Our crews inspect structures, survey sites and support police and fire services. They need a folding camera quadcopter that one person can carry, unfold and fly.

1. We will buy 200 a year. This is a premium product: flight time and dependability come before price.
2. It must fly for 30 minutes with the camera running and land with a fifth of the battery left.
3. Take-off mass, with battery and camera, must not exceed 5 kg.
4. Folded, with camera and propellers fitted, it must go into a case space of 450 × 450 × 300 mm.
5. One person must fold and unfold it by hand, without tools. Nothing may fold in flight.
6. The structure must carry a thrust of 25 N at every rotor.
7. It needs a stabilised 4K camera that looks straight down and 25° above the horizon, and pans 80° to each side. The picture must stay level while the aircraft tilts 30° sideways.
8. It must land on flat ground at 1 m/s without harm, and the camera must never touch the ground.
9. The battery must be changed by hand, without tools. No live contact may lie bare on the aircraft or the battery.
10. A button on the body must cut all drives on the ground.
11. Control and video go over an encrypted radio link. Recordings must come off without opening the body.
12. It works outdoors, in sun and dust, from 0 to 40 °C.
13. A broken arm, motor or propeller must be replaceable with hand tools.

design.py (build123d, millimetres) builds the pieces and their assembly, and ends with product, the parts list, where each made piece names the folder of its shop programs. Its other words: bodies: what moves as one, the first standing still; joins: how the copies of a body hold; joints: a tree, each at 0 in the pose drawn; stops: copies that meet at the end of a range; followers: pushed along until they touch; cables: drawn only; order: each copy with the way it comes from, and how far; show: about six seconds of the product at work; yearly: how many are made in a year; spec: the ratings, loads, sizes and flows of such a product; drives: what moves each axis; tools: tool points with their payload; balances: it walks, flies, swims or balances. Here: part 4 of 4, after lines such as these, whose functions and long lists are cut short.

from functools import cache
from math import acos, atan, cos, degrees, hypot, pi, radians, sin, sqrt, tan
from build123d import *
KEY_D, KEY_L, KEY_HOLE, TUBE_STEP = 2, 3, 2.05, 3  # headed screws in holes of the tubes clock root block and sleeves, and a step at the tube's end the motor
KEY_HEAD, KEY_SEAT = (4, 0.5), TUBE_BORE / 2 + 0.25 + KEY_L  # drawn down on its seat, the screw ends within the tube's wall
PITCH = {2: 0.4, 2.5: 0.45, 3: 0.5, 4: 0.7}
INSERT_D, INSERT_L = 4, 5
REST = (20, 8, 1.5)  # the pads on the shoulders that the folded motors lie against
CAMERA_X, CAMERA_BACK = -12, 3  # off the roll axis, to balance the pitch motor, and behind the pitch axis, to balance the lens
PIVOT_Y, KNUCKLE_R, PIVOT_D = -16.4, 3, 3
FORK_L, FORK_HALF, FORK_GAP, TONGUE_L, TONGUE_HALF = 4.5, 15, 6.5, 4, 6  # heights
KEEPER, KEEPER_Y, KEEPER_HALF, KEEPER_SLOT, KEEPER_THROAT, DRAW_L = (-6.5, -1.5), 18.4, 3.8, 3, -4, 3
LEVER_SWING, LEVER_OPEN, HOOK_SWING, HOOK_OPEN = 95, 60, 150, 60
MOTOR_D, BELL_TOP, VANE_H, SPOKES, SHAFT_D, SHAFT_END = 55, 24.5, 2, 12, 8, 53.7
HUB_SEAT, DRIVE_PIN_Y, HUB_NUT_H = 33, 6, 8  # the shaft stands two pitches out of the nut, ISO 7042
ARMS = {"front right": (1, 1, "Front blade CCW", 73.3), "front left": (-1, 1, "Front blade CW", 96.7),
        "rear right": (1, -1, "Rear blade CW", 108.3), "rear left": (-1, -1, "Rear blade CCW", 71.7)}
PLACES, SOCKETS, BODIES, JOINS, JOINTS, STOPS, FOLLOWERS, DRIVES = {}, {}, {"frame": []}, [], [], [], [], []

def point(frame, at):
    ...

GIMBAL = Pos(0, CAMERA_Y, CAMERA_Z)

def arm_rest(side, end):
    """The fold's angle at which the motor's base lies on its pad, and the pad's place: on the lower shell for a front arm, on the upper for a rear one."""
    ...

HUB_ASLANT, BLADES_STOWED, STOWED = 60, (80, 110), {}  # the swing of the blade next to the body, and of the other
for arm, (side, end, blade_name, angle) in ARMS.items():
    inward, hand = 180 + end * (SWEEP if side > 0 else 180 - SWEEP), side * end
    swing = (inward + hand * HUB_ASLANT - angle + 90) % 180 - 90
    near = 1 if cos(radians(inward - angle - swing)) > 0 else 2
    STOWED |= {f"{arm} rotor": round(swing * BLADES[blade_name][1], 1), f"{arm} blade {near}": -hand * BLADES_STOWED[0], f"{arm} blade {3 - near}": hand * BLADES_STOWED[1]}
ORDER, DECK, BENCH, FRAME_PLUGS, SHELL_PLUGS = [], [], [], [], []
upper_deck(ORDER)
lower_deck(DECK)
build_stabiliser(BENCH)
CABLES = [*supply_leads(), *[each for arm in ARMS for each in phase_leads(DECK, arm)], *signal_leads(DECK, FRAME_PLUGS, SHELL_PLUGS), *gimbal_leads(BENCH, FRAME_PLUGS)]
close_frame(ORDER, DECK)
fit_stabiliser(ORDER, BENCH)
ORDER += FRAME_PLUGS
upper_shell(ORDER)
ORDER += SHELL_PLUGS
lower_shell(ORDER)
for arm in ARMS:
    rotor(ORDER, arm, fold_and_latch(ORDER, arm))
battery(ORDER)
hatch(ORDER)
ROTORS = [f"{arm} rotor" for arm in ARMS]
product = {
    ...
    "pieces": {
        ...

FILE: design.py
        "Blade washer": {"bought": "PTFE washer 5.3 x 10 x 0.5", "material": "PTFE", "finish": "white plastic", "grams": 0.06},
        "Wave spring": {"bought": "wave spring 5.3 x 10, free height 1.5, 15 N a mm", "material": "stainless spring steel 301", "finish": "stainless steel", "grams": 0.06},
        "Fold pin": {"bought": f"stainless heavy-duty coiled spring pin ISO 8748, {PIVOT_D} x {2 * FORK_HALF}", "finish": "stainless steel", "grams": 1.3},
        "Arm rest": {"bought": f"self-adhesive polyurethane bumper {REST[0]} x {REST[1]} x {REST[2]}", "material": "TPU", "finish": "#b9b9b9 rubber", "grams": 0.3},
        "Latch pin": {"bought": "stainless coiled spring pin ISO 8750, 2.5 x 14", "finish": "stainless steel", "grams": 0.35},
        "Nose pin": {"bought": "hardened stainless dowel pin ISO 8734, 2.5 m6 x 14", "finish": "stainless steel", "grams": 0.55},
        "Latch screw": {"bought": f"ISO4026 M2.5x{DRAW_L}", "finish": "stainless steel"},
        "Key screw": {"bought": f"ultra-low-head socket screw M{KEY_D}x{KEY_L}, head {KEY_HEAD[0]} x {KEY_HEAD[1]}, stainless", "finish": "blackened steel", "grams": 0.1,
                      "threads": [{"male": True, "d": KEY_D, "pitch": PITCH[KEY_D], "from": [0, 0, 0], "to": [0, 0, -KEY_L]}]},
        "Insert": {"bought": f"INSERT M3x{INSERT_L}"}, "Locknut": {"bought": "ISO10511 M3"},
        "Propeller nut": {"bought": "all-metal self-locking nut ISO 7042 M8, stainless", "finish": "blackened steel", "grams": 5.2,
                          "threads": [{"male": False, "d": SHAFT_D, "pitch": 1.25, "from": [0, 0, 0], "to": [0, 0, HUB_NUT_H]}]},
        # All screws are stainless, some of them blackened; those that go into metal without a locknut get threadlocker, but none that passes a shell.
        "Screw M2x6": {"bought": "ISO4762 M2x6", "finish": "stainless steel"}, "Screw M2.5x10": {"bought": "ISO4762 M2.5x10", "finish": "stainless steel"},
        **{f"Screw {size}": {"bought": f"ISO7380 {size}", "finish": "blackened steel"} for size in ("M2.5x6", "M2.5x8", "M3x8", "M3x10", "M3x16", "M3x20")},
        "Screw M3x6": {"bought": "ISO7380 M3x6", "finish": "stainless steel"},
    },
    "bodies": BODIES,
    "joins": JOINS,
    "joints": JOINTS,
    "stops": STOPS,
    "followers": FOLLOWERS,
    "drives": DRIVES,
    "tools": [{"on": "Camera-1", "at": point(GIMBAL, (CAMERA_X, 0, 0)), "payload_kg": 0}],
    "balances": True,
    # Supply rails
    #   22.2 V, 23 A in hover and 88 A at most, for seconds: battery (120 A) > 10 AWG loop > female XT90-S > male XT90E-M > 10 AWG > power board, shunt and main switch > four XT30 > 16 AWG >
    #       40 A speed controllers, set to 21.4 A > MR30 > three 16 AWG phases through root, fold and tube > MR30 > each rotor motor (back-EMF sensing, no brake)
    #   12 V, 3 A, converter on the power board > red four-pole leads > radio (0.4 A); video computer with its fan (1.2 A, with the camera) > green coaxial lead > camera;
    #       stabiliser controller (1.2 A) > black four-core leads with supply and CAN > yaw, roll and pitch motors with their encoders and drivers, and the camera's gyro
    #   5 V, 2 A, converter on the power board > red six-pole lead, with the current and voltage signals > flight controller > grey leads > satellite receiver, flow sensor
    # Signals: white, flight controller > each speed controller; grey, flight controller > radio, computer, stabiliser controller;
    #   green, camera > computer > radio, and computer > service port, which gives the recordings; thin black, radio > both antennas
    # Stop: the button in the nose (blue lead on five-pole plugs, both poles in parallel) holds the main switch on; released, it cuts every drive
    "cables": CABLES,
    "order": ORDER,
    "show": [
        {"move": {**dict.fromkeys(ROTORS, 1080), "camera pitch": -80, "camera yaw": 50}, "seconds": 1.5, "steady": True},
        {"move": {**dict.fromkeys(ROTORS, 2160), "camera pitch": -25, "camera yaw": -60, "camera roll": 25}, "seconds": 1.5, "steady": True},
        {"move": {**{name: 2880 + STOWED[name] for name in ROTORS}, "camera pitch": 0, "camera yaw": 0, "camera roll": 0}, "seconds": 1.2},
        {"move": {**{name: value for name, value in STOWED.items() if name not in ROTORS}, **{f"{arm} lever": LEVER_OPEN for arm in ARMS}}, "seconds": 0.8},
        {"move": {f"{arm} hook": HOOK_OPEN for arm in ARMS}, "seconds": 0.3},
        *[{"move": {f"{arm} fold": arm_rest(side, end)[0] for arm, (side, end, *_) in ARMS.items() if end == pair}, "seconds": 1} for pair in (1, -1)],
    ],
    "spec": {"grams": 3600, "volts": 22.2, "watts": 520, "run_hours": 0.5,
             "loads": [{"on": f"Motor base-{k}", "newtons": 25, "way": [0, 0, 1]} for k in (1, 2, 3, 4)]},
}
